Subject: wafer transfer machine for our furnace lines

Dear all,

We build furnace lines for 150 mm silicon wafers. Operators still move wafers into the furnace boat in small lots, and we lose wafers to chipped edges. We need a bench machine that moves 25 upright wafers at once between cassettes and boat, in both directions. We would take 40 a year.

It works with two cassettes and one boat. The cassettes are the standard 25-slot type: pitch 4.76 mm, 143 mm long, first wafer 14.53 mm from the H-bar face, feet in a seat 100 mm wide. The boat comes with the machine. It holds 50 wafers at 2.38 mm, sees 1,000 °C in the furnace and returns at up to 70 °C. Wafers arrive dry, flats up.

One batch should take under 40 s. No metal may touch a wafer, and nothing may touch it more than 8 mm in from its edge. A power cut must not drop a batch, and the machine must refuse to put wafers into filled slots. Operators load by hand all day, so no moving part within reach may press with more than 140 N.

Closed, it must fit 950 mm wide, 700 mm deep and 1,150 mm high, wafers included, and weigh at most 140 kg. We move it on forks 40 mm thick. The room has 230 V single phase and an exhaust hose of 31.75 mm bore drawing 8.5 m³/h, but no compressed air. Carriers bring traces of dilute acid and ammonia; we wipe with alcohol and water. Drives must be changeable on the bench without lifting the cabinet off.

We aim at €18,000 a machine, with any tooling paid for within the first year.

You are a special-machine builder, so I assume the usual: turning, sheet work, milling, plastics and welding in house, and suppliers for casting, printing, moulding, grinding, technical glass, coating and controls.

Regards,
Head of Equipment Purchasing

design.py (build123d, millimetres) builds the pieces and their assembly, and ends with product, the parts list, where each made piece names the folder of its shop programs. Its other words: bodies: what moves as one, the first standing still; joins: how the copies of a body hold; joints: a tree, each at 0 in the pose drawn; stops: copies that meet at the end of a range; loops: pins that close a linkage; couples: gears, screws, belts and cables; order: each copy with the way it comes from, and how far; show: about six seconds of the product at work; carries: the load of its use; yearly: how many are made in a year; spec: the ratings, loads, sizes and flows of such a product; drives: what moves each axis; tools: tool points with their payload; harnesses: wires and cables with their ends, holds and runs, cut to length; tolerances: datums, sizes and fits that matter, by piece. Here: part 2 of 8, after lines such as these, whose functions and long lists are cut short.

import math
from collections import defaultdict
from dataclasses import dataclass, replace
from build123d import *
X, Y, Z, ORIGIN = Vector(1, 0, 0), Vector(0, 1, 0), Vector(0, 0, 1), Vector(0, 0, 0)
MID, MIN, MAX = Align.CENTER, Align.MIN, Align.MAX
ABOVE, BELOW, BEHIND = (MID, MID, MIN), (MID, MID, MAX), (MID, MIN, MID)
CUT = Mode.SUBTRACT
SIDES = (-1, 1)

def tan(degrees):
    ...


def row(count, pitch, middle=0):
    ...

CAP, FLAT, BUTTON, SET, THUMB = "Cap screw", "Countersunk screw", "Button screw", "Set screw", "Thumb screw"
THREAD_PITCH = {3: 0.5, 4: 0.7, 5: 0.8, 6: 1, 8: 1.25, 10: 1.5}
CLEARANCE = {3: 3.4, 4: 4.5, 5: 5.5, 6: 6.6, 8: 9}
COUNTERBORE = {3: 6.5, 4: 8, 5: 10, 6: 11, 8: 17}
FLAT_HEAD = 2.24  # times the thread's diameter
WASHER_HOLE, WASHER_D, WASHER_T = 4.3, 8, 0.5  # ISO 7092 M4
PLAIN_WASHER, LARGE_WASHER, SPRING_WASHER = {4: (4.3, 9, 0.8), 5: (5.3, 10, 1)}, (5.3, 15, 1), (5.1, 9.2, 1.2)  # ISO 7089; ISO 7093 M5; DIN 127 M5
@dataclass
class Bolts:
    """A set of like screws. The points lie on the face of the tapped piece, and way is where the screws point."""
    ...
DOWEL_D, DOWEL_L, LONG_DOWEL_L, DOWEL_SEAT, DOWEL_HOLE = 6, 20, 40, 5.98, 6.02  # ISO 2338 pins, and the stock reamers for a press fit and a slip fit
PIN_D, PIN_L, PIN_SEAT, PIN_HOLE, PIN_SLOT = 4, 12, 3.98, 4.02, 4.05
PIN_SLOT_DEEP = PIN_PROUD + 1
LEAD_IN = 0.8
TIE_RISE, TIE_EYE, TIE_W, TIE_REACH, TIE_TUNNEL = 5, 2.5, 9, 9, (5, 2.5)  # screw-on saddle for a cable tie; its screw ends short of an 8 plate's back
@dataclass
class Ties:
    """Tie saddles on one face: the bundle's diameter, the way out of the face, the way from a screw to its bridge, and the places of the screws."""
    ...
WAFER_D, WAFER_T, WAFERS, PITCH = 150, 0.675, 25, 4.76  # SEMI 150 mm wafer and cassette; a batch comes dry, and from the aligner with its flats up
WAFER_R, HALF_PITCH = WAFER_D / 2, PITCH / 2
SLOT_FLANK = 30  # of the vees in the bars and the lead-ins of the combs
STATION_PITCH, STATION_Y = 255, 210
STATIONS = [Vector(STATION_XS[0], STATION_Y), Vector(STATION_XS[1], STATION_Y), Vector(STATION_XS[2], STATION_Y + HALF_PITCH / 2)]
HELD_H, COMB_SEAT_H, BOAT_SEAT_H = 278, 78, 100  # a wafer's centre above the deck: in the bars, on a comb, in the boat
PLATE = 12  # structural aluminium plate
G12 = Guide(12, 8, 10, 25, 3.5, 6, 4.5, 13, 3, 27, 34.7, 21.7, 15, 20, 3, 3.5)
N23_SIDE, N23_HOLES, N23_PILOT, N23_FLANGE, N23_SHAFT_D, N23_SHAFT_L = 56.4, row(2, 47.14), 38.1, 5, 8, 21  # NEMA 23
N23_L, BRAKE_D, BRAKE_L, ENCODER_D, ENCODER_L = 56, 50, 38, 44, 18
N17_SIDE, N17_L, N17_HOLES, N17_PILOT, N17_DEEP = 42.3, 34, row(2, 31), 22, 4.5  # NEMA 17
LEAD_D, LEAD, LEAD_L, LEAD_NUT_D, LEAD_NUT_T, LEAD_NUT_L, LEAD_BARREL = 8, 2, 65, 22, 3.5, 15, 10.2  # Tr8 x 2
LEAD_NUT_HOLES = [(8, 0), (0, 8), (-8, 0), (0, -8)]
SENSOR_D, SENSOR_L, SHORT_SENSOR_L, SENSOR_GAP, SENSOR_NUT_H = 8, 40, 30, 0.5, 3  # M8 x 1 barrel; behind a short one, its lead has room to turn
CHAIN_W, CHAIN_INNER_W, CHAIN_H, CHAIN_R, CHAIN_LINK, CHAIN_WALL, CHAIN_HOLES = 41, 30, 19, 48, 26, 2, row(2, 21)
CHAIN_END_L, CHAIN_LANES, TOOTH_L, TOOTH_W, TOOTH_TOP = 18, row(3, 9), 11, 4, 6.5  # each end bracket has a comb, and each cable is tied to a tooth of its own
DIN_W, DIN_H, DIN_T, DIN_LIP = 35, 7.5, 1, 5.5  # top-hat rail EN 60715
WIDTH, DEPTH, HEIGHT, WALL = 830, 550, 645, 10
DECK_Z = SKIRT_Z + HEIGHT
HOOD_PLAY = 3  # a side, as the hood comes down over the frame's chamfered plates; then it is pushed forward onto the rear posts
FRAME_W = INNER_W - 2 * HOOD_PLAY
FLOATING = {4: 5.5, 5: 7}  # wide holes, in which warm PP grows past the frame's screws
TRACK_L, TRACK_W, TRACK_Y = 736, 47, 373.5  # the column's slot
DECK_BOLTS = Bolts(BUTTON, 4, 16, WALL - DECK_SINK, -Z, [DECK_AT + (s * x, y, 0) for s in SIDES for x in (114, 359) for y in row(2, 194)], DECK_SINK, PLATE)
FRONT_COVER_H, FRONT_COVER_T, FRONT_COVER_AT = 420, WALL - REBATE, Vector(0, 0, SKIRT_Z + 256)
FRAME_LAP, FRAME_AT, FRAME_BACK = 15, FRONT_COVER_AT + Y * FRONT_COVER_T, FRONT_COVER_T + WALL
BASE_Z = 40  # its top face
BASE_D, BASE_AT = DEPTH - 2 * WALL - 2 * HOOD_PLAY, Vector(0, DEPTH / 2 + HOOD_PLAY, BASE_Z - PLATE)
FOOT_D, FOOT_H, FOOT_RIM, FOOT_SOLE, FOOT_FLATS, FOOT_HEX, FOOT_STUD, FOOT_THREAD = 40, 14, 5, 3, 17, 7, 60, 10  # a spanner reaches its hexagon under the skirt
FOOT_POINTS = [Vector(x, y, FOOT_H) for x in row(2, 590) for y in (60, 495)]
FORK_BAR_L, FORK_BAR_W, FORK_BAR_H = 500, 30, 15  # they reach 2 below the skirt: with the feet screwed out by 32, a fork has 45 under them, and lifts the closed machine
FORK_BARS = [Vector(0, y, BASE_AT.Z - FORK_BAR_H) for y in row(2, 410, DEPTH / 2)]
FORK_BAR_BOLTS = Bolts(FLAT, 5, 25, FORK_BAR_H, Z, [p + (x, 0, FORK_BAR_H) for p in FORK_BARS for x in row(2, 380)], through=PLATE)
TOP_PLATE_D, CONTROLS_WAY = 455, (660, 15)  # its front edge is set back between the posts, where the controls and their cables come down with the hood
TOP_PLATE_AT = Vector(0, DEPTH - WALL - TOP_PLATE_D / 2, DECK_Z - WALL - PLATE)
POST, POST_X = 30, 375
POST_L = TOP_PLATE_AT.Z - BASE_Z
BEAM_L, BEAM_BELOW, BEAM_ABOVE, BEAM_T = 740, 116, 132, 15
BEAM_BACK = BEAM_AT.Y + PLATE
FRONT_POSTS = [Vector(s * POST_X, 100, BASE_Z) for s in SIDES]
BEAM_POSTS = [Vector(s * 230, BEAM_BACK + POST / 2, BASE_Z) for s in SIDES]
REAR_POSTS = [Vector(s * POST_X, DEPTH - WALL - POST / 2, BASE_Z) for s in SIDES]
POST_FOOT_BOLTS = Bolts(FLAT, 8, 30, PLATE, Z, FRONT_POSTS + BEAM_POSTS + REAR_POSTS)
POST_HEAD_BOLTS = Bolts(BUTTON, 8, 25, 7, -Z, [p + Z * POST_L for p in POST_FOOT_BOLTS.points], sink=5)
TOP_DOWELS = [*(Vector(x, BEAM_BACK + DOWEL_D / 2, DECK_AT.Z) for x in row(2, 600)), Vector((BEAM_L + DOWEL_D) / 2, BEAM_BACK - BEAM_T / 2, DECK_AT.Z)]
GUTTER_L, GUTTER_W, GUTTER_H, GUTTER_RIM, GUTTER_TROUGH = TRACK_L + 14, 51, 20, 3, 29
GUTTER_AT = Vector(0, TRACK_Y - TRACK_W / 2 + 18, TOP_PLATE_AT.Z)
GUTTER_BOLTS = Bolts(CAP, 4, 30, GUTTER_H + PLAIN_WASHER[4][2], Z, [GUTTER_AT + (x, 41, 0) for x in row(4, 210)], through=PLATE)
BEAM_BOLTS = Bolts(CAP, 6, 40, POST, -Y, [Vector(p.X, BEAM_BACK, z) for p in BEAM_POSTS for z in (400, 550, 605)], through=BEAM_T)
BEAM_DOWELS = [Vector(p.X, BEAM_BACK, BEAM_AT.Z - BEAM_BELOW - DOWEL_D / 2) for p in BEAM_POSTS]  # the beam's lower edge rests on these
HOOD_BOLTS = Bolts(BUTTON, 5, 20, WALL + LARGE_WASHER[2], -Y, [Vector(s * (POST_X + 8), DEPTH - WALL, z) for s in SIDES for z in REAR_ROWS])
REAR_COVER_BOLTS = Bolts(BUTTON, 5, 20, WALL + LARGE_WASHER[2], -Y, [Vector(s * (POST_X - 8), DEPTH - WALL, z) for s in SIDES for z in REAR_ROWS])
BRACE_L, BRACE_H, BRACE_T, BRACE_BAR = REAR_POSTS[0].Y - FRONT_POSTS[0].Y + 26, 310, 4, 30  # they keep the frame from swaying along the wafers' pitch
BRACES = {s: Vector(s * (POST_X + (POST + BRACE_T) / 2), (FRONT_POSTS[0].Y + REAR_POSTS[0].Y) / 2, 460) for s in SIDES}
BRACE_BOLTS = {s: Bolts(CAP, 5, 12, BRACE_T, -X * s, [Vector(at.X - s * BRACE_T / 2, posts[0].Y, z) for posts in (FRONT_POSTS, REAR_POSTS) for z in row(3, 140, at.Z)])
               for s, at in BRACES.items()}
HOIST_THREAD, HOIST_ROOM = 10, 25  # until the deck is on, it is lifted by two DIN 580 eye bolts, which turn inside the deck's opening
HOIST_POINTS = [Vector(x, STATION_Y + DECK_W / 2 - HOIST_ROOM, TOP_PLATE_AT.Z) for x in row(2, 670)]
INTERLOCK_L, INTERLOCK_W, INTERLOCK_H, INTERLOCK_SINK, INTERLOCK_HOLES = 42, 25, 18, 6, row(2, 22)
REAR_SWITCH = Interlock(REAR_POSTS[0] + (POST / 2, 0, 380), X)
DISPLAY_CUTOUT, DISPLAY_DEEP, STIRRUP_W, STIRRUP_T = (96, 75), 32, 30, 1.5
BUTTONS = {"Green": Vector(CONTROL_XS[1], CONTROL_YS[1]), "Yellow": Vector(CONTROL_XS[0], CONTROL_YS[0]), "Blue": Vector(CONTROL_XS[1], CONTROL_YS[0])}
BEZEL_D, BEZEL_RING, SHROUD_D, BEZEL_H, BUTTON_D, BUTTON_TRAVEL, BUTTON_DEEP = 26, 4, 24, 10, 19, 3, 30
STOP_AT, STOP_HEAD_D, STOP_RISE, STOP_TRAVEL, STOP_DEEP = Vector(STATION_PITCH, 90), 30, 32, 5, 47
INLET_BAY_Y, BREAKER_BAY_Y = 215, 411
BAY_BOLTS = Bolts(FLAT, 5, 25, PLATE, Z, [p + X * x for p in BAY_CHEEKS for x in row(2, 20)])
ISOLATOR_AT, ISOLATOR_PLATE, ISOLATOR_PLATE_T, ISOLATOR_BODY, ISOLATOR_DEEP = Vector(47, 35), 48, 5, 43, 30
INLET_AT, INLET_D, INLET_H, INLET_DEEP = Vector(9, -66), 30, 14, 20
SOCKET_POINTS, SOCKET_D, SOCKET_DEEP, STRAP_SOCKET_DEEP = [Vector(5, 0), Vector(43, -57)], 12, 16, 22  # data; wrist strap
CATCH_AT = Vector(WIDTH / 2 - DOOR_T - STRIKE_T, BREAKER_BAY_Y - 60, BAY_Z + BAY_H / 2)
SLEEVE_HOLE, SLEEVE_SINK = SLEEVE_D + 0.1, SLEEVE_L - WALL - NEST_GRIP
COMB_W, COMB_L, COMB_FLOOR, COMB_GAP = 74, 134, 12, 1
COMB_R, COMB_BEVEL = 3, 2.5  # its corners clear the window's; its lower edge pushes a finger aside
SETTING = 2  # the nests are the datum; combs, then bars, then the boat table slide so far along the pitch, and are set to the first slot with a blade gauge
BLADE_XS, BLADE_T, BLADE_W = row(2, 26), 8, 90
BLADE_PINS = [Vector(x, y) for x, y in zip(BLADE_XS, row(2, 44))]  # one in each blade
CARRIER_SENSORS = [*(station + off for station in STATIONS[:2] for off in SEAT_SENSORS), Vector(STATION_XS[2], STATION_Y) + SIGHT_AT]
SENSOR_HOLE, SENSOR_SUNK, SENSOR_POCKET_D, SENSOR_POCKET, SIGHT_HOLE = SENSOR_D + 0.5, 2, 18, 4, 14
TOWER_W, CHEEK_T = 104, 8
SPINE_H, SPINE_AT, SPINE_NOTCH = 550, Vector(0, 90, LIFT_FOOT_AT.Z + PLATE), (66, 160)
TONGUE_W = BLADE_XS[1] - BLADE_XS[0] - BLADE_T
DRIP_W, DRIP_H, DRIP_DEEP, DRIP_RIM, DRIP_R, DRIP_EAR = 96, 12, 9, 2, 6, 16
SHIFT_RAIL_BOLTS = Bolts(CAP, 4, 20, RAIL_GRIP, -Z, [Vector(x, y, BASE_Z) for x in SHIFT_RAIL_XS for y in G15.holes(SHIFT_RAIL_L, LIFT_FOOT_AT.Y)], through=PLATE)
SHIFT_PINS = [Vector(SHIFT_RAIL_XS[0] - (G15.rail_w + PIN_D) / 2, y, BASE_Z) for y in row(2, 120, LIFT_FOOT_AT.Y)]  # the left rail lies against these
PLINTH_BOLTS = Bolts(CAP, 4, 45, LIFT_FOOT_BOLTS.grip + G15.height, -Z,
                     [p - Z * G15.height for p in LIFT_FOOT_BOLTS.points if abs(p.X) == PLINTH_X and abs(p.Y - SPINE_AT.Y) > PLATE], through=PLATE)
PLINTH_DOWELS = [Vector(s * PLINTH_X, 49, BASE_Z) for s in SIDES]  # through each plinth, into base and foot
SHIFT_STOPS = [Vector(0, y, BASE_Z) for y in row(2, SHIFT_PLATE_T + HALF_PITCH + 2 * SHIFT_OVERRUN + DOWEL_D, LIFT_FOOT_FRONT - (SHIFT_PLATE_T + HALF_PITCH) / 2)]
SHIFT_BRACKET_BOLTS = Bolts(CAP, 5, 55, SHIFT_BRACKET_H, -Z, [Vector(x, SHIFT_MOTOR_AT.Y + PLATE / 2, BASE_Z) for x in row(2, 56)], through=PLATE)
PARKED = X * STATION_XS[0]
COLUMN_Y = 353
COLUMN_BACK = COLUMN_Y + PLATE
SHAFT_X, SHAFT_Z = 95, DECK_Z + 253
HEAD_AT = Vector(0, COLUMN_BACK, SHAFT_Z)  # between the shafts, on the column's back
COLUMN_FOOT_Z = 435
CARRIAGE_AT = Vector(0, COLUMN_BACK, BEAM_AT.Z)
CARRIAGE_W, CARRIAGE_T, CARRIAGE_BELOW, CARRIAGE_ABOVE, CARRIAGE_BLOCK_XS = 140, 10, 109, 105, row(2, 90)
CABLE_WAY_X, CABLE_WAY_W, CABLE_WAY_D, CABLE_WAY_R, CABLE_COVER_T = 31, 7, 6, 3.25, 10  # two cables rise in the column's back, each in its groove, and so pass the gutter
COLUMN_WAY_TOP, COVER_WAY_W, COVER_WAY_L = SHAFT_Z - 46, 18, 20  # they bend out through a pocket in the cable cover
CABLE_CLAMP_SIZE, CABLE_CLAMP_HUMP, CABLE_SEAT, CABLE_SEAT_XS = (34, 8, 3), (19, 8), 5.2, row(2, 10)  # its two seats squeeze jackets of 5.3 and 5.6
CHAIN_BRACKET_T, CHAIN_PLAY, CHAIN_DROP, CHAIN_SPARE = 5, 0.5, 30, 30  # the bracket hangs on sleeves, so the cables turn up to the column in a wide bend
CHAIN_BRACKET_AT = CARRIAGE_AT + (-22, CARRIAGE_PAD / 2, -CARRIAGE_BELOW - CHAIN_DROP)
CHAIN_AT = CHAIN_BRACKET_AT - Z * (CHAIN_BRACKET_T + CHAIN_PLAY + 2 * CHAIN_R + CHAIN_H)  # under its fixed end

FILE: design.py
CHAIN_BEND = PARKED.X - CHAIN_END_L / 2 - CHAIN_SPARE  # from there to the loop's centre; a straight length is left at both ends of the travel
CHAIN_END_BOLTS = Bolts(CAP, 4, 45, CHAIN_DROP + CHAIN_BRACKET_T / 2, Z, [CHAIN_BRACKET_AT + (0, y, CHAIN_DROP) for y in CHAIN_HOLES], sink=CHAIN_BRACKET_T / 2)

# ---------------------------------------------------------------- gripper head
BAR_L, BAR_W, BAR_FACE, BAR_BACK, BAR_TILT, BAR_SWING = 138, 45, 15, 7, 45, 50
LIP_W, LIP_H, LIP_L = 9, 4, 124  # the slotted edge
BAR_CONTACT, BAR_SLOT = 67.5, 1.5  # open vees, so high on the rim that a wafer's weight centres it and stands it upright
TOE_W, TOE_Z = 6, 9  # the lip reaches on under the wafers, and steadies them over 16 of their rim
RELIEF_W, RELIEF_LEAD, RELIEF_CLEAR = 2, 0.8, 1.5  # grooves that pass the wafers already in the boat, flared where these come in from below
RELIEF_MOUTH = Pos(RELIEF_LEAD - BAR_W / 2 - TOE_W, 0, BAR_FACE) * Rot(0, -90, 0)
RELIEF_YS = row(WAFERS + 1, PITCH)
SHAFT_D, SHAFT_FLATS = 15, 8
SHAFT_JOURNAL, SHAFT_LEVER_SEAT = 15.005, 14.98  # k5 in the bearings, f7 in the lever
HELD_IN_BAR = Rot(0, BAR_TILT, 0) * Pos(-SHAFT_X, 0, DECK_Z + HELD_H - SHAFT_Z)  # the batch's centre, from a closed bar
BAR_BOLTS = Bolts(CAP, 4, 12, 5, -Z, [Vector(0, y, SHAFT_FLATS / 2) for y in row(2, 104)], sink=6, through=SHAFT_FLATS)
COLLAR_SEAT, COLLAR_H = 23, 3
COLLAR_D, COLLAR_BORE, END_CHAMFER = COLLAR_SEAT + 0.08, SHAFT_D + 0.3, 0.5
COLLAR_RECESS, COLLAR_FLANGE_D, COLLAR_FLANGE_T = 25, 24.8, 3  # PTFE creeps, so a flange is shut in between column and bearing
CLIP_ROOM_D, CLIP_ROOM = 22, 1.5  # for the circlip's ears
BEARING_D, BEARING_W, BEARING_RING, BEARING_SEAT = 28, 7, 19.2, 28.01  # 6902, which slides into an H7 seat
CLIP_T, CLIP_GROOVE_W, CLIP_GROOVE = 1, 1.1, {15: 14.3, 10: 9.6}  # DIN 471
COVER_W, COVER_H, COVER_L, COVER_T = 276, 118, 156, 3
COVER_AT = HEAD_AT - Z * 4
EYE_NOTCH_X = -70
COVER_NOTCHES = [(EYE_NOTCH_X, 6, 11), (CABLE_WAY_X, COVER_WAY_W, 8)]  # place, width and length: for the lower wafer sensor's lead, and for the chain's cables
BACK_PLATE_T = 10
BACK_PLATE_AT = COVER_AT + Y * (COVER_L - BACK_PLATE_T)
COVER_BOLTS = [Bolts(FLAT, 3, 10, COVER_T, -Z, [BACK_PLATE_AT + (x, BACK_PLATE_T / 2, COVER_H / 2 - COVER_T) for x in row(2, 160)]),
               *(Bolts(FLAT, 3, 10, COVER_T, -X * s, [BACK_PLATE_AT + (s * (COVER_W / 2 - COVER_T), BACK_PLATE_T / 2, z) for z in row(2, 56)]) for s in SIDES)]
# the jaw drive under the cover
BLOCK_W, BLOCK_H, BLOCK_T = 236, 90, 30
BLOCK_BACK = HEAD_AT + Y * BLOCK_T
BLOCK_BOLTS = Bolts(CAP, 4, 30, 24, -Y, [HEAD_AT + (s * x, 0, z) for s in SIDES for x in (52, 88) for z in row(2, 70)], sink=6)
BLOCK_PINS = [HEAD_AT + (s * 70, 0, s * 35) for s in SIDES]
HEAD_CLAMP = Plane(BLOCK_BACK + (CABLE_WAY_X, -CABLE_CLAMP_SIZE[1] / 2, -BLOCK_H / 2), x_dir=X, z_dir=-Z)
EYE_WAY_W, EYE_WAY_D = 8, 10  # the upper wafer sensor's lead passes down the block's front, clear of the levers
BEARING_PROUD = 0.4  # the rear rings stand out of the block, so the keepers clamp even the narrowest, and the bars cannot float along the pitch
BEARING_BACK = BLOCK_BACK.Y + BEARING_PROUD
SPACER_D, SPACER_BORE, SPACER_L = BEARING_D - 0.1, 24, BLOCK_T + BEARING_PROUD - 2 * BEARING_W  # between the outer rings
INNER_SPACER_D, INNER_SPACER_BORE = 18.5, SHAFT_D + 0.1  # between the inner rings
KEEPER_D, KEEPER_T = 12, 1  # ISO 7093 washers that reach over the rear outer rings
KEEPER_BOLTS = Bolts(BUTTON, 4, 8, KEEPER_T + BEARING_PROUD, -Y, [BLOCK_BACK + (s * SHAFT_X, 0, z) for s in SIDES for z in row(2, 37)])
LEVER_T, LEVER_HUB, LEVER_TIP, LEVER_REACH, LEVER_SCREW = 8, 28, 16, 40, 4
LEVER_Y = BLOCK_BACK.Y + 7.5
# along a shaft, from the middle of its bar: the circlips' grooves, its rear end, and each diameter from where to where
SHAFT_GROOVES, SHAFT_END = (COLUMN_BACK - CLIP_GROOVE_W - STATION_Y, BEARING_BACK - STATION_Y), LEVER_Y + LEVER_T / 2 + 1.5 - STATION_Y
SHAFT_STEPS = list(zip((SHAFT_D, SHAFT_JOURNAL, SHAFT_LEVER_SEAT), (-BAR_L / 2, *SHAFT_GROOVES), (*SHAFT_GROOVES, SHAFT_END)))
GRIP_STROKE = 2 * LEVER_REACH * tan(BAR_SWING / 2)
CROSSHEAD_AT = BLOCK_BACK + (0, G12.height, GRIP_STROKE / 2)  # between its pins, on the ball block
CROSSHEAD_T, CROSSHEAD_TOP, TAB_W, TAB_T, PIN_XS = 10, 13, 28, 8, row(2, 2 * (SHAFT_X - LEVER_REACH))
GRIP_BLOCK_AT, GRIP_RAIL_AT, GRIP_RAIL_L = BLOCK_BACK + Z * (GRIP_STROKE / 2 - 7), BLOCK_BACK - Z * 5, 80
GRIP_MOTOR_AT = BLOCK_BACK + (0, 47, -24)
GRIP_NUT_AT = Vector(0, GRIP_MOTOR_AT.Y, CROSSHEAD_AT.Z + CROSSHEAD_TOP)
SHELF_W, SHELF_T = 50, 8
PILLAR_D, PILLARS = 12, [BLOCK_BACK + (x, 0, z) for x in row(2, 216) for z in row(2, 72)]
PILLAR_L, PILLAR_STUD, PILLAR_STUD_L, PILLAR_TAPPED = BACK_PLATE_AT.Y - BLOCK_BACK.Y, 6, 10, 12
STUD_RELIEF_D, STUD_RELIEF_W = 4.6, 2
GRIP_RAIL_BOLTS = Bolts(CAP, 3, 10, G12.rail_h - G12.sink, -Y, [GRIP_RAIL_AT + Z * z for z in G12.holes(GRIP_RAIL_L)])
CROSSHEAD_BOLTS = Bolts(CAP, 3, 8, 5, -Y, [GRIP_BLOCK_AT + (b, G12.height, a) for a, b in G12.block_holes()], sink=5)
GRIP_NUT_BOLTS = Bolts(CAP, 3, 10, LEAD_NUT_T, -Z, [GRIP_NUT_AT + (a, b, 0) for a, b in LEAD_NUT_HOLES], through=TAB_T)
GRIP_MOTOR_BOLTS = Bolts(CAP, 3, 8, 4.5, -Z, [GRIP_MOTOR_AT + (a, b, 0) for a in N17_HOLES for b in N17_HOLES], sink=3.5)
SHELF_BOLTS = Bolts(FLAT, 4, 20, BACK_PLATE_T, -Y, [Vector(x, BACK_PLATE_AT.Y, GRIP_MOTOR_AT.Z + SHELF_T / 2) for x in row(3, 16)])
BACK_PLATE_BOLTS = Bolts(FLAT, 5, 20, BACK_PLATE_T, -Y, [p + Y * PILLAR_L for p in PILLARS])
SENSOR_PLATE_T, SENSOR_PLATE_AT = 6, GRIP_MOTOR_AT + X * (SHELF_W / 2)
SENSOR_PLATE_BOLTS = Bolts(FLAT, 3, 12, SENSOR_PLATE_T, -X, [SENSOR_PLATE_AT + (0, y, SHELF_T / 2) for y in row(2, 14)])
JAW_SENSORS = [GRIP_NUT_AT + (TAB_W / 2 + SENSOR_GAP, 0, 1 - TAB_T / 2 - z) for z in (0, GRIP_STROKE)]
JAW_STOP_AT, JAW_STOP_SIZE, JAW_STOP_SCREW, JAW_STOP_SCREW_L = BLOCK_BACK + (-29, 0, 39), (26, 24, 10), 4, 16
JAW_STOP_TIP = Vector(JAW_STOP_AT.X, CROSSHEAD_AT.Y + CROSSHEAD_T / 2, GRIP_NUT_AT.Z)
JAW_STOP_BOLTS = Bolts(CAP, 4, 30, JAW_STOP_SIZE[1], -Y, [JAW_STOP_AT + X * x for x in row(2, 16)])
# two sensors on the column's back look along the stack, whose wafers lie 98 to 212 away: one at a carrier's wafers, under the held batch; one at the bars'
EYE_L, EYE_W, EYE_T, EYE_WINDOW, EYE_X = 32, 16, 12, 10, -32
CARRIER_EYE, BARS_EYE = Plane((EYE_X, COLUMN_BACK, DECK_Z + 176), x_dir=-X, z_dir=Y), Plane(HEAD_AT + (EYE_X, 0, 12), x_dir=-Z, z_dir=Y)
EYE_TAIL, EYE_SCREWS = Vector(EYE_L - EYE_W / 2, 0, EYE_T / 2), Bolts(CAP, 3, 16, EYE_T - 3, -Z, [X * 10, X * 19], sink=3)
EYE_BOLTS = replace(EYE_SCREWS, way=-Y, points=[eye.from_local_coords(p) for eye in (CARRIER_EYE, BARS_EYE) for p in EYE_SCREWS.points])

# ---------------------------------------------------------------- electrics, on the mounting plate's plane (seen from behind)
MOUNT_W, MOUNT_H, MOUNT_T = 490, 330, 4
MOUNT = Plane((0, BEAM_BACK, 215), x_dir=-X, z_dir=Y)
MOUNT_BOLTS = Bolts(CAP, 5, 16, MOUNT_T, Y, [Vector(p.X, BEAM_BACK, z) for p in BEAM_POSTS for z in row(2, 290, MOUNT.origin.Z)])
CONTROL_RAIL_L, CONTROL_RAIL_AT = 428, Vector(0, 66)
CONTROL_RAIL_BOLTS = Bolts(BUTTON, 4, 6, DIN_T, -Z, [CONTROL_RAIL_AT + X * x for x in row(3, 195)], through=MOUNT_T)
DUCT_L, DUCT_W, DUCT_H, DUCT_T, DUCTS = 420, 25, 60, 1.5, [Vector(2.5, y) for y in (-18, 150)]  # their slots face the controller's blocks of clamps
DUCT_SLOT, DUCT_PITCH, LID_T, LID_LIP = 8, 17.5, 1, 3
FLOOR_DUCT_L, FLOOR_DUCT_H, FLOOR_DUCT_AT = 320, 40, Vector(-347, 300, BASE_Z)
FLOOR_DUCT_BOLTS = Bolts(BUTTON, 4, 8, DUCT_T, -Z, [FLOOR_DUCT_AT + Y * y for y in row(2, FLOOR_DUCT_L - 60)], through=PLATE)
NOTCH_L, NOTCH_H, NOTCH_R, EDGING_T = 170, 9, 4, 1.5  # the motors' cables pass under the plate here, each straight to its driver
NOTCH_AT = Vector(96, NOTCH_H - MOUNT_H / 2)
DUCT_BOLTS = Bolts(BUTTON, 4, 6, DUCT_T, -Z, [p + X * x for p in DUCTS for x in row(2, DUCT_L - 60)], through=MOUNT_T)
DRIVER_SIZE, DRIVER_HOLES, DRIVER_EAR, DRIVERS = (25, 118, 65), row(2, 109), 2, [Vector(x, -95) for x in row(6, 34, 113)]
DRIVER_BOLTS = Bolts(BUTTON, 4, 6, DRIVER_EAR, -Z, [p + Y * y for p in DRIVERS for y in DRIVER_HOLES], through=MOUNT_T)
# the supply stands on a plate and four spacers: its terminals are clear of the post, and it is changed from behind
SUPPLY_SIZE, SUPPLY_STEP, SUPPLY_TAPPED, SUPPLY_PLATE_SIZE, SUPPLY_AT = (215, 115, 30), (30, 90, 24), 4, (180, 133), Vector(-100, -98, POST)
SUPPLY_BOLTS = Bolts(BUTTON, 4, 8, MOUNT_T + WASHER_T, Z, [SUPPLY_AT + (x, y, MOUNT_T) for x in row(2, 150) for y in row(2, 50)])
SUPPLY_PLATE_BOLTS = Bolts(BUTTON, 4, 10, MOUNT_T, -Z, [SUPPLY_AT + (x, y, 0) for x in row(2, 100) for y in row(2, 124)])
SUPPLY_SPACER_BOLTS = Bolts(BUTTON, 4, 10, MOUNT_T, Z, [p - Z * POST for p in SUPPLY_PLATE_BOLTS.points])
# rail units: width, height, depth, height of the front, depth of the shoulders
RAIL_UNITS = {"Rail end stop": (8, 45, 30, 30, 24), "PLC": (110, 100, 70, 50, 47), "PLC extension": (70, 100, 70, 50, 47),
              "Safety relay": (22.5, 99, 85, 60, 60), "Contactor": (45, 58, 73, 34.8, 51.1), "Brake relay": (6.2, 90, 76, 60, 50),
              "Mains filter": (35, 85, 58, 45, 44), "Terminal": (10.4, 70, 50, 40, 42), "Earth terminal": (5.2, 47.7, 42, 33.39, 31.5),
              "Fuse module": (22.5, 70, 50, 36, 36), "Circuit breaker": (35.6, 85, 68, 45, 44), "Residual current breaker": (35.6, 85, 68, 45, 44)}
CONTROL_ROW = ["Rail end stop", "Mains filter", *["Earth terminal"] * 4, "Fuse module", *["Brake relay"] * 3, *["Contactor"] * 2, *["Terminal"] * 2, "Safety relay",
               "PLC", "PLC extension", "Rail end stop"]  # mains at one end, signals at the other
BREAKER_ROW = ["Rail end stop", "Residual current breaker", "Circuit breaker", "Earth terminal", "Rail end stop"]
BRIDGE_W, BRIDGE_H, BRIDGE_GRIP, BRIDGE_YS = 3, 6, 0.04, row(2, 10)  # plug-in bridges, in two shafts across the relays
END_STOP_SCREW, END_STOP_SCREW_L = 4, 16  # it bears on the rail's floor, and pulls the lips up under the flanges
TRAY_L, TRAY_W, TRAY_H, TRAY_T = 360, 80, 30, 4
TRAY_AT = Vector(-165, BEAM_BACK - MOUNT_T, CHAIN_AT.Z - TRAY_T)  # the angle's heel
TRAY_BOLTS = Bolts(BUTTON, 4, 8, TRAY_T, Y, [Vector(x, TRAY_AT.Y, TRAY_AT.Z + 15) for x in row(3, 95, -105)], through=MOUNT_T)
CHAIN_BOLTS = Bolts(BUTTON, 4, 6, CHAIN_WALL, -Z, [CHAIN_AT + Y * y for y in CHAIN_HOLES], through=TRAY_T)
LUG_T, LUG_TAIL = 1, Vector(0, 16.6, 2)  # every earth stud's seat is spot-faced bare
EARTH_BOLTS = Bolts(CAP, 5, 12, LUG_T + SPRING_WASHER[2], -Z, [Vector(x, y, BASE_Z) for x, y in ((275, 440), (350, 190))], through=PLATE)  # base; wrist strap
CHAIN_EARTH_BOLT = replace(EARTH_BOLTS, points=[Vector(62, 412, BASE_Z)])
TOP_EARTH_BOLT = replace(EARTH_BOLTS, way=Z, points=[Vector(175, 505, TOP_PLATE_AT.Z)])
COLUMN_EARTH_BOLT = replace(EARTH_BOLTS, way=Y, points=[Vector(68, COLUMN_Y, COLUMN_FOOT_Z + 35)])
LOOM_SOCKET = Plane(FRONT_POSTS[0] + (POST / 2, 0, 400), x_dir=Z, z_dir=X)  # the hood's loom is unplugged here, through the front opening
LOOM_SOCKET_SIZE, LOOM_EAR = (64, 30, 24), 2
LOOM_BOLTS = Bolts(BUTTON, 4, 10, LOOM_EAR, -X, [LOOM_SOCKET.origin + Z * z for z in row(2, 76)])

# ---------------------------------------------------------------- sockets and terminals of the bought units, each in its unit's own frame
# plugs: length and width across, how far they go in, and how far they stand out
PLUGS = {"Mini-Fit 2x3": (13.8, 9.6, 9, 11), "Micro-Fit 2x4": (12.9, 6.9, 6, 8), "Micro-Fit 2x1": (6.9, 3.9, 6, 8), "JST XH 4": (12.3, 5.7, 5, 2.8),
         "pluggable 5.08 5": (25.4, 15, 8, 10), "pluggable 5.08 2": (10.2, 15, 8, 10), "pluggable 3.81 7": (27.5, 11, 6, 10), "pluggable 3.81 5": (19.8, 11, 6, 10),
         "M8 4": (11, 11, 7, 30), "M8 8": (11, 11, 7, 30), "M12 5": (15, 15, 9, 40), "M12 8": (15, 15, 9, 40), "D-sub 25": (53.2, 15, 6, 34)}
WIRE_ENDS = {"ferrule": 5, "fork M4": 11, "spade 2.8": 12, "solder": 2, "lead": 0}  # how far each stands out
FORK_RISE = 2.5  # from the face under a fork to its wire's middle


@dataclass
class Socket:
    """The plug that fits it, the middle of its mouth, the way out, the way from pin 1 onward, and its shroud's length."""
    by: str
    at: Vector
    out: Vector
    row: Vector
    shroud: float = 10


@dataclass
class Block:
    """Terminals for single wires: their middle, the way the wires leave, the way along a tier, and their marks, with a slash between tiers."""
    at: Vector
    out: Vector
    across: Vector
    marks: str
    pitch: float = 3.5
    by: str = "ferrule"

    @property
    def pins(self):
        tiers = [tier.split() for tier in self.marks.split("/")]
        return {mark: self.at + self.across * a + self.out.cross(self.across) * b
                for tier, b in zip(tiers, row(len(tiers), self.pitch)) for mark, a in zip(tier, row(len(tier), self.pitch))}


D_SUB_INSERT = 38.4, 7.9  # IEC 60807-3, shell size 3
SHROUD, BOSS = 5, 3  # what stands out of a unit, at a square socket and at a round one
BOX_W, BOX_H, BOX_END, BOX_FIRST, BOX_PITCH, BOX_PORTS = 30, 18, 10, 22, 16, {"Deck sensor box": 6, "Head sensor box": 4}


def motor_sockets(brake):
    return {"windings": Socket("Mini-Fit 2x3", Vector(0, -N23_SIDE / 2 - SHROUD, 8 - N23_L), -Y, X),
            "encoder": Socket("Micro-Fit 2x4", Vector(0, -ENCODER_D / 2 - SHROUD, -N23_L - brake - ENCODER_L / 2), -Y, X),
            **({"brake": Socket("Micro-Fit 2x1", Vector(0, -BRAKE_D / 2 - SHROUD, -N23_L - brake / 2), -Y, X)} if brake else {})}


SOCKETS = {"Lift motor": motor_sockets(BRAKE_L), "Traverse motor": motor_sockets(0),
           "Lead screw motor": {"windings": Socket("JST XH 4", Vector(0, N17_SIDE / 2 + SHROUD, 8 - N17_L), Y, X)},
           "Stepper driver": {name: Socket(f"pluggable {size}", Vector(0, y, DRIVER_SIZE[2]), Z, Y) for name, size, y in (
               ("windings", "5.08 5", -34), ("encoder", "3.81 7", -5), ("supply", "5.08 2", 17), ("control", "3.81 5", 36))},
           **{box: {"trunk": Socket("M12 8", Z * (BOX_H + BOSS), Z, X),
                    **{f"port {k + 1}": Socket("M8 4", Vector(BOX_FIRST + k * BOX_PITCH, 0, BOX_H + BOSS), Z, X) for k in range(ports)}} for box, ports in BOX_PORTS.items()},
           "Interlock switch": {"socket": Socket("M8 8", Vector(INTERLOCK_L / 2 + BOSS, 0, INTERLOCK_H / 2), X, Y, BOSS)},
           "Loom socket": {"socket": Socket("D-sub 25", Z * LOOM_SOCKET_SIZE[2], Z, X)},
           "Touch panel": {"socket": Socket("pluggable 3.81 5", Vector(0, -25, -DISPLAY_DEEP), -Z, X)},
           "Lamp base": {"socket": Socket("M12 5", -Z * WALL, -Z, Y, WALL)}}


def box_screws(box):
    ports = [port.at.X for port in SOCKETS[box].values()]
    return Bolts(CAP, 4, 20, BOX_H - 2.5, -Z, [Vector(ports[1] + BOX_PITCH / 2, 10), Vector(ports[-1] - BOX_PITCH / 2, -10)], sink=2.5)


DECK_BOX = Plane((-STATION_PITCH / 2, 144, TOP_PLATE_AT.Z), x_dir=Y, z_dir=-Z)
HEAD_BOX = Plane(BACK_PLATE_AT + (55, 0, -39), x_dir=Z, z_dir=-Y)  # the chain's cables are unplugged here and at the motor, and stay with the carriage
DECK_BOX_BOLTS = replace(box_screws("Deck sensor box"), way=Z, points=[DECK_BOX.from_local_coords(p) for p in box_screws("Deck sensor box").points], through=PLATE)
HEAD_BOX_BOLTS = replace(box_screws("Head sensor box"), way=Y, points=[HEAD_BOX.from_local_coords(p) for p in box_screws("Head sensor box").points])

# each kind of wire has its own lane in the ducts, so far from the mounting plate, and its clamps stand at that depth
INNER_LANE, MIDDLE_LANE, MAINS_LANE, OUTER_LANE, BRAKE_LANE = 16, 28, 38.5, 42, 53
TOP, BOTTOM, POLE_PITCH, CLAMP_HOLE, CLAMP_DEEP = 1, -1, 17.5, 5, 8
PLC_XS, EXTENSION_XS = row(6, DUCT_PITCH), row(4, DUCT_PITCH)
AXES = ("grip", "boat lift", "boat shift", "middle lift", "left lift", "traverse")  # in the drivers' order
DRIVER_SIGNALS = "STEP DIR ALM COM"
TOWER_SENSORS = [*(f"{lift} {end}" for lift in ("left lift", "middle lift", "boat lift") for end in ("down", "up")), "boat shift home"]
TOWER_INPUTS = [*(x + side for x in EXTENSION_XS[:3] for side in row(2, 4, -1.25)), EXTENSION_XS[3]]
BREAKER_BLOCKS = {"top": (TOP, 0, 31.5, "L N", POLE_PITCH), "bottom": (BOTTOM, 0, 31.5, "L N", POLE_PITCH)}
# side, place along the rail, depth, marks, pitch
RAIL_BLOCKS = {"Residual current breaker": BREAKER_BLOCKS, "Circuit breaker": BREAKER_BLOCKS,
               "Mains filter": {"line": (TOP, 0, MAINS_LANE, "L PE N", 9), "load": (BOTTOM, 0, MAINS_LANE, "L N", 9)},
               "Earth terminal": {"top": (TOP, 0, MIDDLE_LANE, "1/2", 4.5), "bottom": (BOTTOM, 0, MIDDLE_LANE, "3/4", 4.5)},
               "Fuse module": {"feed": (BOTTOM, 0, INNER_LANE, "IN", 5), "outputs": (TOP, 0, INNER_LANE, "F1a F2a F3 F4/F1b F2b F2c", 5),
                               "switches": (TOP, 0, MAINS_LANE, "F2d F2e", 5)},
               "Contactor": {"top": (TOP, 0, INNER_LANE, "1 3 5 A1", 8), "mirror": (TOP, 0, OUTER_LANE, "21", 5), "bottom": (BOTTOM, 0, INNER_LANE, "2 4 6 22 A2", 8)},
               "Terminal": {"top": (TOP, 0, INNER_LANE, "1 2/3 4/5 6", 4.5), "switches": (TOP, 0, OUTER_LANE, "7 8", 4.5),
                            "feed": (BOTTOM, 0, INNER_LANE, "9 10/11 12", 4.5), "drivers": (BOTTOM, 0, MIDDLE_LANE, "13 14/15 16/17 18", 4.5)},
               "Safety relay": {"contacts": (TOP, 0, INNER_LANE, "A1 13 23 Y32/A2 14 24", 5), "loops": (TOP, 0, OUTER_LANE, "S11 S21 S33/S12 S22 S34", 5)},
               "Brake relay": {"coil": (TOP, 0, INNER_LANE, "A2/A1/13", 4), "load": (BOTTOM, 0, BRAKE_LANE, "14/BB", 4)},
               "PLC": {"supply": (TOP, PLC_XS[0], INNER_LANE, "L+ M I1"), "buttons": (TOP, PLC_XS[1], OUTER_LANE, "24V I5 I6/I7 I8"),
                       "panel port": (TOP, PLC_XS[4], OUTER_LANE, "24V 0V/A B SH"), "host port": (BOTTOM, PLC_XS[4], OUTER_LANE, "A B/0V SH"),
                       **{f"station {k + 1}": (TOP, PLC_XS[n], MIDDLE_LANE, "24V 0V IN") for k, n in enumerate((5, 3, 2))},
                       **{axis: (BOTTOM, x, INNER_LANE, DRIVER_SIGNALS) for axis, x in zip(AXES, PLC_XS)}},
               "PLC extension": {"supply": (TOP, EXTENSION_XS[0], INNER_LANE, "L+ M/Q1 Q2 Q3"), "lamp": (TOP, EXTENSION_XS[0], OUTER_LANE, "Q4 Q5 Q6/Q7 0V"),
                                 "deck": (TOP, EXTENSION_XS[2], OUTER_LANE, "1 2 3 4/5 24V 0V"), "limits": (BOTTOM, EXTENSION_XS[0], INNER_LANE, "1 2 3/4 5 6"),
                                 "head": (BOTTOM, EXTENSION_XS[3], OUTER_LANE - 10, "1 2 3/4 24V 0V"),
                                 **{name: (BOTTOM, x, OUTER_LANE, "24V/0V/IN") for name, x in zip(TOWER_SENSORS, TOWER_INPUTS)}}}
STRIP_AT, STRIP_POLES, STRIP_PITCH = Vector(SUPPLY_STEP[0] / 4 - SUPPLY_SIZE[0] / 2, 0, SUPPLY_SIZE[2] - SUPPLY_STEP[2] / 2), 9, 9.5  # L, N, earth, three of each pole
BUTTON_TABS, TAB_SIZE = Block(-Z * BUTTON_DEEP, -Z, X, "13 14/23 24", 7, "spade 2.8"), (2.8, 0.5, 7)

TERMINALS = {**{unit: {name: Block(Vector(x, side * RAIL_UNITS[unit][1] / 2, deep - DIN_H + DIN_LIP), Y * side, X, *marks)
                       for name, (side, x, deep, *marks) in blocks.items()} for unit, blocks in RAIL_BLOCKS.items()},
             "Power supply": {"mains": Block(STRIP_AT - Y * 3 * STRIP_PITCH, -X, Y, "L N PE", STRIP_PITCH, "fork M4"),
                              "output": Block(STRIP_AT + Y * 1.5 * STRIP_PITCH, -X, Y, "-V +V", STRIP_PITCH, "fork M4")},
             "Mains inlet": {"tail": Block(-Z * INLET_DEEP, -Z, X, "PE/L N", 8)},
             "Isolator body": {name: Block(Vector(0, side * ISOLATOR_BODY / 2, 5 - ISOLATOR_DEEP), Y * side, X, "L N", POLE_PITCH)
                               for name, side in (("top", TOP), ("bottom", BOTTOM))},
             "Panel socket": {"tail": Block(-Z * SOCKET_DEEP, -Z, X, "1 2/4 3", by="solder")},
             "Strap socket": {"tail": Block(-Z * STRAP_SOCKET_DEEP, -Z, X, "1", by="solder")},
             "Emergency stop body": {"contacts": Block(-Z * STOP_DEEP, -Z, X, "11 12/21 22", 7)},
             **{f"{name} body": {"contacts": BUTTON_TABS} for name in ("Selector", *(f"{colour} button" for colour in BUTTONS))},
             "Loom socket": {"clamps": Block(Vector(-LOOM_SOCKET_SIZE[0] / 2, 0, 13), -X, Y, "1 2 3 4 5 6 7/8 9 10 11 12 13/14 15 16 17 18 19/20 21 22 23 24 25")}}

# ---------------------------------------------------------------- tie saddles
LEAD_CABLE_D, EARTH_D, THIN_MOTOR_D, TRUNK_D, MOTOR_BUNDLE = 3.6, 3.7, 5.3, 5.6, 10.2
MOUNT_FRONT, DRIVER_XS = BEAM_BACK - MOUNT_T, [-p.X for p in DRIVERS]
LOWER_DUCT_Z, UPPER_DUCT_Z = (MOUNT.origin.Z + p.Y for p in DUCTS)
TRUNK_Z, CROSSING_Z = LOWER_DUCT_Z + 21, 440


def floor_ties(bundle, along, *points):
    return Ties(bundle, Z, along, [Vector(x, y, BASE_Z) for x, y in points], PLATE)


def plate_ties(bundle, z, *xs):
    return Ties(bundle, -Y, -X, [Vector(x, MOUNT_FRONT, z) for x in xs], MOUNT_T, 6)


def post_ties(bundle, post, out, along, *zs):
    return Ties(bundle, out, along, [post + out * POST / 2 + Z * (z - BASE_Z) for z in zs])


def top_ties(bundle, along, y, *xs):
    return Ties(bundle, -Z, along, [Vector(x, y, TOP_PLATE_AT.Z) for x in xs], PLATE)


DRIVER_TIES = {**{axis: floor_ties(MOTOR_BUNDLE if "lift" in axis else THIN_MOTOR_D, Y, (x, 446)) for axis, x in zip(AXES[:-1], DRIVER_XS)},
               "traverse": floor_ties(MOTOR_BUNDLE, X, (-241, 490))}
GRIP_TIES, BOAT_TIES = floor_ties(THIN_MOTOR_D, -X, (32, 392)), floor_ties(MOTOR_BUNDLE, -X, (100, 375), (20, 375))
SHIFT_TIES = [floor_ties(THIN_MOTOR_D, Y, (150, 190), (150, 290)), floor_ties(THIN_MOTOR_D, -X, (90, 358), (-20, 358))]
DATA_TIES = floor_ties(7.5, Y, (334, 200), (334, 330))
BASE_TIES = [*DRIVER_TIES.values(), GRIP_TIES, BOAT_TIES, *SHIFT_TIES, DATA_TIES]
PLATE_TIES = TOWER_LANE_TIES, TRUNK_LANE_TIES = plate_ties(10.5, LOWER_DUCT_Z, 210, 85, -40, -200), plate_ties(TRUNK_D, TRUNK_Z, 15, -100, -215)
CROSSING_TIES = [post_ties(LEAD_CABLE_D, post, Y, X, CROSSING_Z) for post in BEAM_POSTS]
TOWER_ENTRY_TIES, TRUNK_ENTRY_TIES, LOOM_ENTRY_TIES = (post_ties(d, BEAM_POSTS[0], Y, -X, z) for d, z in ((13, LOWER_DUCT_Z), (TRUNK_D, TRUNK_Z), (13, UPPER_DUCT_Z)))
TRAVERSE_TIES = post_ties(MOTOR_BUNDLE, BEAM_POSTS[0], -X, -Z, 348, 255, 160)
LINE_TIES, LOAD_TIES = post_ties(7, BEAM_POSTS[1], Y, Z, 295), post_ties(7, BEAM_POSTS[1], Y, -Z, LOWER_DUCT_Z, 135)
BEAM_POST_TIES = [CROSSING_TIES[0], TOWER_ENTRY_TIES, TRUNK_ENTRY_TIES, LOOM_ENTRY_TIES, TRAVERSE_TIES], [CROSSING_TIES[1], LINE_TIES, LOAD_TIES]
LOOM_TIES, REAR_LOOM_TIES = post_ties(13, FRONT_POSTS[0], X, Z, 340, 230, 110), post_ties(13, REAR_POSTS[0], X, Z, 120, 220)
DECK_RISER_TIES = post_ties(6, FRONT_POSTS[0] + Y * 8, X, Z, 560)
TOP_TIES = DECK_TRUNK_TIES, LEFT_SEAT_TIES, RIGHT_SEAT_TIES = (top_ties(6, -X, DECK_RISER_TIES.points[0].Y, -190, -290), top_ties(LEAD_CABLE_D, X, 122, -240),
                                                               top_ties(5, -X, 120, 210, 10))
BEAM_TIES = Ties(4, Y, -X, [Vector(x, BEAM_BACK, CROSSING_Z) for x in (185, 80, -25)], BEAM_T)
EARTH_RISER_TIES = Ties(EARTH_D, Y, Z, [Vector(TOP_EARTH_BOLT.points[0].X, BEAM_BACK, 555)], BEAM_T)
ROOF_TIES = Ties(7, -Z, Y, [Vector(330, BREAKER_BAY_Y + y, CATCH_AT.Z) for y in (-53, 42)], WALL)
HOOD_TIES = Ties(8, Y, X, [FRONT_COVER_AT + (x, FRAME_BACK, FRONT_COVER_H / 2 + 6.5) for x in (-330, -195, -55, 45, 110, 195)], WALL, 8)
SPINE_TIES = Ties(5, Y, -Z, [SPINE_AT + (0, PLATE, z) for z in (420, 300, 174)], PLATE)
CABLE_SIDES, CHEEK_TIES = (1, -1, -1), {s: Ties(MOTOR_BUNDLE, X * s, -Y, [Vector(s * (TOWER_W / 2 + CHEEK_T), y, 122) for y in (40, 125)], CHEEK_T) for s in SIDES}
CARRIAGE_TIES = Ties(3, -Z, -Y, [CARRIAGE_AT + (CARRIAGE_BLOCK_XS[1], 20, -CARRIAGE_BELOW)])
HEAD_TIES = Ties(LEAD_CABLE_D, -Z, Y, [BLOCK_BACK + (x, -TIE_REACH, -BLOCK_H / 2) for x in (EYE_X, EYE_NOTCH_X)])
BACK_PLATE_TIES = Ties(LEAD_CABLE_D, -Y, Z, [BACK_PLATE_AT + (x, 0, -20) for x in (EYE_X, EYE_NOTCH_X)], screw=6)


# ================================================================ features used by many pieces
def facing(point, way, x_dir=None):
    """A place whose z axis points along way."""
    return Plane(point, x_dir=x_dir or (Y if abs(Vector(way).X) > 0.5 else X), z_dir=way).location


def bore(points, way, d, depth):
    with Locations(*[facing(p, way) for p in points]):
        Cylinder(d / 2, depth, align=ABOVE, mode=CUT)


def blind_threads(points, way, d, depth):
    bore(points, way, d, depth)
    bore(points, way, round(d - THREAD_PITCH[d], 1), depth + 3 * THREAD_PITCH[d])


def tapped_holes(origin, *sets):
    for b in sets:
        points = [p - origin for p in b.points]
        if b.through:
            bore(points, b.way, b.d, b.through)
        else:
            blind_threads(points, b.way, b.d, math.ceil(b.length - b.grip + 1.5 * THREAD_PITCH[b.d]))


def clearance_holes(origin, *sets):
    for b in sets:
        seats = [p - origin - b.way * b.grip for p in b.points]
        bore(seats, b.way, CLEARANCE[b.d], b.grip)
        if b.sink:
            bore(seats, -b.way, COUNTERBORE[b.d], b.sink)
        if b.kind == FLAT:
            with Locations(*[facing(p, b.way) for p in seats]):
                Cone(FLAT_HEAD * b.d / 2, b.d / 2, (FLAT_HEAD - 1) * b.d / 2, align=ABOVE, mode=CUT)


def floating_holes(origin, *sets):
    for b in sets:
        bore([p - origin for p in b.points], -b.way, FLOATING[b.d], WALL)


def tie_holes(origin, *sets):
    tapped_holes(origin, *(ties.bolts for ties in sets))


def lead_ins(points, way, d):
    with Locations(*[facing(p, way) for p in points]):
        Cone(d / 2 + LEAD_IN, d / 2, LEAD_IN, align=ABOVE, mode=CUT)


def pin_holes(points, way, d, length=PIN_L / 2):
    """Blind, for this length of a pin; the drill goes on beyond the reamer."""
    bore(points, way, d, length + 1)
    bore(points, way, round(d - 0.2, 1), length + 2)


def both_halves(points):
    """The outline whose right half, from the bottom up, is given."""
    return [*points, *((-x, y) for x, y in reversed(points))]


def slot_form(width, land, deep, length):
    """The room of one wafer slot: its floor on z = 0, parallel sides for the land, then a 60 degree lead-in."""
    top = deep + 0.3
    with BuildPart() as form:
        with BuildSketch(Plane.YZ):
            Polygon(*both_halves([(width / 2, 0), (width / 2, land), (width / 2 + (top - land) * tan(SLOT_FLANK), top)]), align=None)
        extrude(amount=length / 2, both=True)
    return form.part


def vee_form(width, deep, length):
    """The room of a 60 degree vee, which is so wide at z = 0."""
    point, top = width / 2 / tan(SLOT_FLANK), deep + 0.1
    with BuildPart() as form:
        with BuildSketch(Plane.YZ):
            Polygon((0, -point), *both_halves([((point + top) * tan(SLOT_FLANK), top)]), align=None)
        extrude(amount=length / 2, both=True)
    return form.part


def slots_along_y(points, width, floor, high):
    with BuildSketch(Plane.XY.offset(floor)) as slots:
        with Locations(*[(p.X, p.Y) for p in points]):
            SlotCenterToCenter(SETTING, width, rotation=90)
    extrude(slots.sketch, amount=high, mode=CUT)


def slotted_holes(screws):
    """Counterbored slots, in which a piece is set along the pitch."""
    floor = screws.points[0].Z
    slots_along_y(screws.points, CLEARANCE[screws.d], floor, screws.grip)
    slots_along_y(screws.points, COUNTERBORE[screws.d], floor + screws.grip, screws.sink)


def setting_holes(screws):
    """Slots for these screws, and two that slide on the blades' pins."""
    slotted_holes(screws)
    slots_along_y(BLADE_PINS, PIN_SLOT, 0, PIN_SLOT_DEEP)


def on_rim(angle, radius=WAFER_R):
    """From a wafer's centre to a place on its rim, angle degrees right of the bottom; z points at the centre."""
    return Rot(0, -angle, 0) * Pos(0, 0, -radius)


def cable_way(x, ends, wide, deep, way):
    """An upright groove in the face y = 0, between two heights."""
    with BuildSketch(Plane.XZ) as groove:
        with Locations((x, ends[0])):
            RectangleRounded(wide, ends[1] - ends[0], CABLE_WAY_R, align=(MID, MIN))
    extrude(groove.sketch, amount=deep, dir=way, mode=CUT)


def moved(b, plane):
    """Screws that were given on a plane."""
    return replace(b, way=plane.from_local_coords(b.way) - plane.origin, points=[plane.from_local_coords(p) for p in b.points])


def clamp_holes(unit):
    for block in TERMINALS[unit].values():
        bore(block.pins.values(), -block.out, min(block.pitch - 1, CLAMP_HOLE), CLAMP_DEEP)


def socket_wells(unit):
    """Each socket's shroud, the well that takes its plug, and a female one's insert."""
    for socket in SOCKETS[unit].values():
        long, wide, deep, _ = PLUGS[socket.by]
        with Locations(facing(socket.at, socket.out, socket.row)):
            if long == wide:
                Cylinder(long / 2 - 1.5, socket.shroud, align=BELOW)
                Cylinder(long / 2 - 2.5, deep, align=BELOW, mode=CUT)
                Cylinder(long / 2 - 3.5, deep, align=BELOW)
            else:
                Box(long + 2, wide + 2, socket.shroud, align=BELOW)
                Box(long, wide, deep, align=BELOW, mode=CUT)
                if socket.by.startswith("D-sub"):
                    Box(*D_SUB_INSERT, deep, align=BELOW)


def lift_windows(origin):
    """Outlines of what rises through deck and top plate: two combs, and the boat table's blades."""
    with Locations(*[(p.X - origin.X, p.Y - origin.Y) for p in STATIONS[:2]]):
        RectangleRounded(COMB_W + 2 * COMB_GAP, COMB_L + 2 * COMB_GAP + SETTING, COMB_R, mode=CUT)
    with Locations((STATIONS[2].X - origin.X, STATION_Y - origin.Y)):
        RectangleRounded(TONGUE_W + 2 * BLADE_T + 4, BLADE_W + 8, 3, mode=CUT)


# ================================================================ frame
def make_base_plate():
    with BuildPart() as plate:
        with BuildSketch():
            RectangleRounded(FRAME_W, BASE_D, 8)
        extrude(amount=PLATE)
        chamfer(plate.edges().group_by(Axis.Z)[-1], HOOD_PLAY)
        bore([(p.X, p.Y - BASE_AT.Y, 0) for p in FOOT_POINTS], Z, FOOT_THREAD, PLATE)
        clearance_holes(BASE_AT, POST_FOOT_BOLTS, BAY_BOLTS)
        tapped_holes(BASE_AT, EARTH_BOLTS, CHAIN_EARTH_BOLT, FLOOR_DUCT_BOLTS, FORK_BAR_BOLTS)
        for station in STATIONS[:2]:
            tapped_holes(BASE_AT - station, PLINTH_BOLTS)
            bore([station + p - BASE_AT for p in PLINTH_DOWELS], -Z, DOWEL_HOLE, PLATE)
        tapped_holes(BASE_AT - STATIONS[2], SHIFT_RAIL_BOLTS, SHIFT_BRACKET_BOLTS)
        bore([STATIONS[2] + p - BASE_AT for p in SHIFT_PINS], -Z, PIN_SEAT, PLATE)
        bore([STATIONS[2] + p - BASE_AT for p in SHIFT_STOPS], -Z, DOWEL_SEAT, PLATE)
        tie_holes(BASE_AT, *BASE_TIES)
    return plate.part


def make_fork_bar():
    with BuildPart() as bar:
        Box(FORK_BAR_L, FORK_BAR_W, FORK_BAR_H, align=ABOVE)
        clearance_holes(FORK_BARS[0], FORK_BAR_BOLTS)
    return bar.part


def make_gutter():
    with BuildPart() as gutter:
        Box(GUTTER_L, GUTTER_W, GUTTER_H, align=(MID, MIN, MAX))
        with BuildSketch():
            with Locations((0, GUTTER_RIM)):
                RectangleRounded(GUTTER_L - 2 * GUTTER_RIM, GUTTER_TROUGH, DRIP_R, align=(MID, MIN))
        extrude(amount=GUTTER_RIM - GUTTER_H, mode=CUT)
        bore([p - GUTTER_AT for p in GUTTER_BOLTS.points], -Z, FLOATING[GUTTER_BOLTS.d], GUTTER_H)
    return gutter.part


def make_top_plate():
    half, front, (way, back) = FRAME_W / 2, -TOP_PLATE_D / 2, CONTROLS_WAY
    with BuildPart() as plate:
        with BuildSketch() as outline:
            Polygon(*both_halves([(way / 2, front + back), (way / 2 + back, front), (half, front), (half, -front)]), align=None)
            fillet(outline.vertices(), 8)
            with Locations((0, TRACK_Y - TOP_PLATE_AT.Y)):
                RectangleRounded(TRACK_L, TRACK_W, 3, mode=CUT)
            lift_windows(TOP_PLATE_AT)
        extrude(amount=PLATE)
        chamfer(plate.faces().sort_by(Axis.Z)[-1].outer_wire().edges(), HOOD_PLAY)
        bore([p - TOP_PLATE_AT for p in TOP_DOWELS], -Z, DOWEL_SEAT, PLATE)
        bore([(p.X, p.Y - TOP_PLATE_AT.Y, 0) for p in CARRIER_SENSORS], Z, SENSOR_HOLE, PLATE)
        bore([(p.X, p.Y - TOP_PLATE_AT.Y, PLATE) for p in CARRIER_SENSORS], -Z, SENSOR_POCKET_D, SENSOR_POCKET)
        bore([p - TOP_PLATE_AT for p in HOIST_POINTS], Z, HOIST_THREAD, PLATE)
        clearance_holes(TOP_PLATE_AT, POST_HEAD_BOLTS)
        tapped_holes(TOP_PLATE_AT, DECK_BOLTS, TOP_EARTH_BOLT, GUTTER_BOLTS, DECK_BOX_BOLTS)
        tie_holes(TOP_PLATE_AT, *TOP_TIES)
        for station in STATIONS[:2]:
            tapped_holes(TOP_PLATE_AT - station - Z * DECK_Z, *block_screws(NEST_BLOCKS))
            bore([p - TOP_PLATE_AT for p in sleeve_feet(station)], Z, SLEEVE_HOLE, SLEEVE_SINK)
    return plate.part


def plain_post():
    with BuildPart() as post:
        Box(POST, POST, POST_L, align=ABOVE)
        tapped_holes(FRONT_POSTS[0], POST_FOOT_BOLTS, POST_HEAD_BOLTS)
    return post.part


def make_front_post():
    with BuildPart() as post:
        add(plain_post())
        tapped_holes(FRONT_POSTS[0], LOOM_BOLTS, BRACE_BOLTS[-1])
        tie_holes(FRONT_POSTS[0], LOOM_TIES, DECK_RISER_TIES)
    return post.part


def make_beam_post():
    with BuildPart() as post:
        add(plain_post())
        clearance_holes(BEAM_POSTS[0], BEAM_BOLTS)
        tapped_holes(BEAM_POSTS[0], MOUNT_BOLTS)
        bore([BEAM_DOWELS[0] - BEAM_POSTS[0]], Y, DOWEL_SEAT, POST)
        for at, sets in zip(BEAM_POSTS, BEAM_POST_TIES):
            tie_holes(at, *sets)
    return post.part


def make_rear_post():
    with BuildPart() as post:
        add(plain_post())
        tapped_holes(REAR_POSTS[0], HOOD_BOLTS, REAR_COVER_BOLTS, REAR_SWITCH.bolts)
        tie_holes(REAR_POSTS[0], REAR_LOOM_TIES)
        for s, at in zip(SIDES, REAR_POSTS):
            tapped_holes(at, BRACE_BOLTS[s])
    return post.part


def make_side_brace():
    wide, high = BRACE_L - 2 * BRACE_BAR, BRACE_H - 2 * BRACE_BAR
    with BuildPart() as brace:
        with BuildSketch(Plane.YZ):
            RectangleRounded(BRACE_L, BRACE_H, 5)
        extrude(amount=BRACE_T / 2, both=True)
        with BuildSketch(Plane.YZ) as windows:
            Rectangle(wide, high)
            for s in SIDES:
                Rectangle(2 * wide, BRACE_BAR, rotation=s * math.degrees(math.atan2(high, wide)), mode=CUT)
            fillet(windows.vertices(), 8)
        extrude(amount=BRACE_T, both=True, mode=CUT)
        clearance_holes(BRACES[1], BRACE_BOLTS[1])
    return brace.part
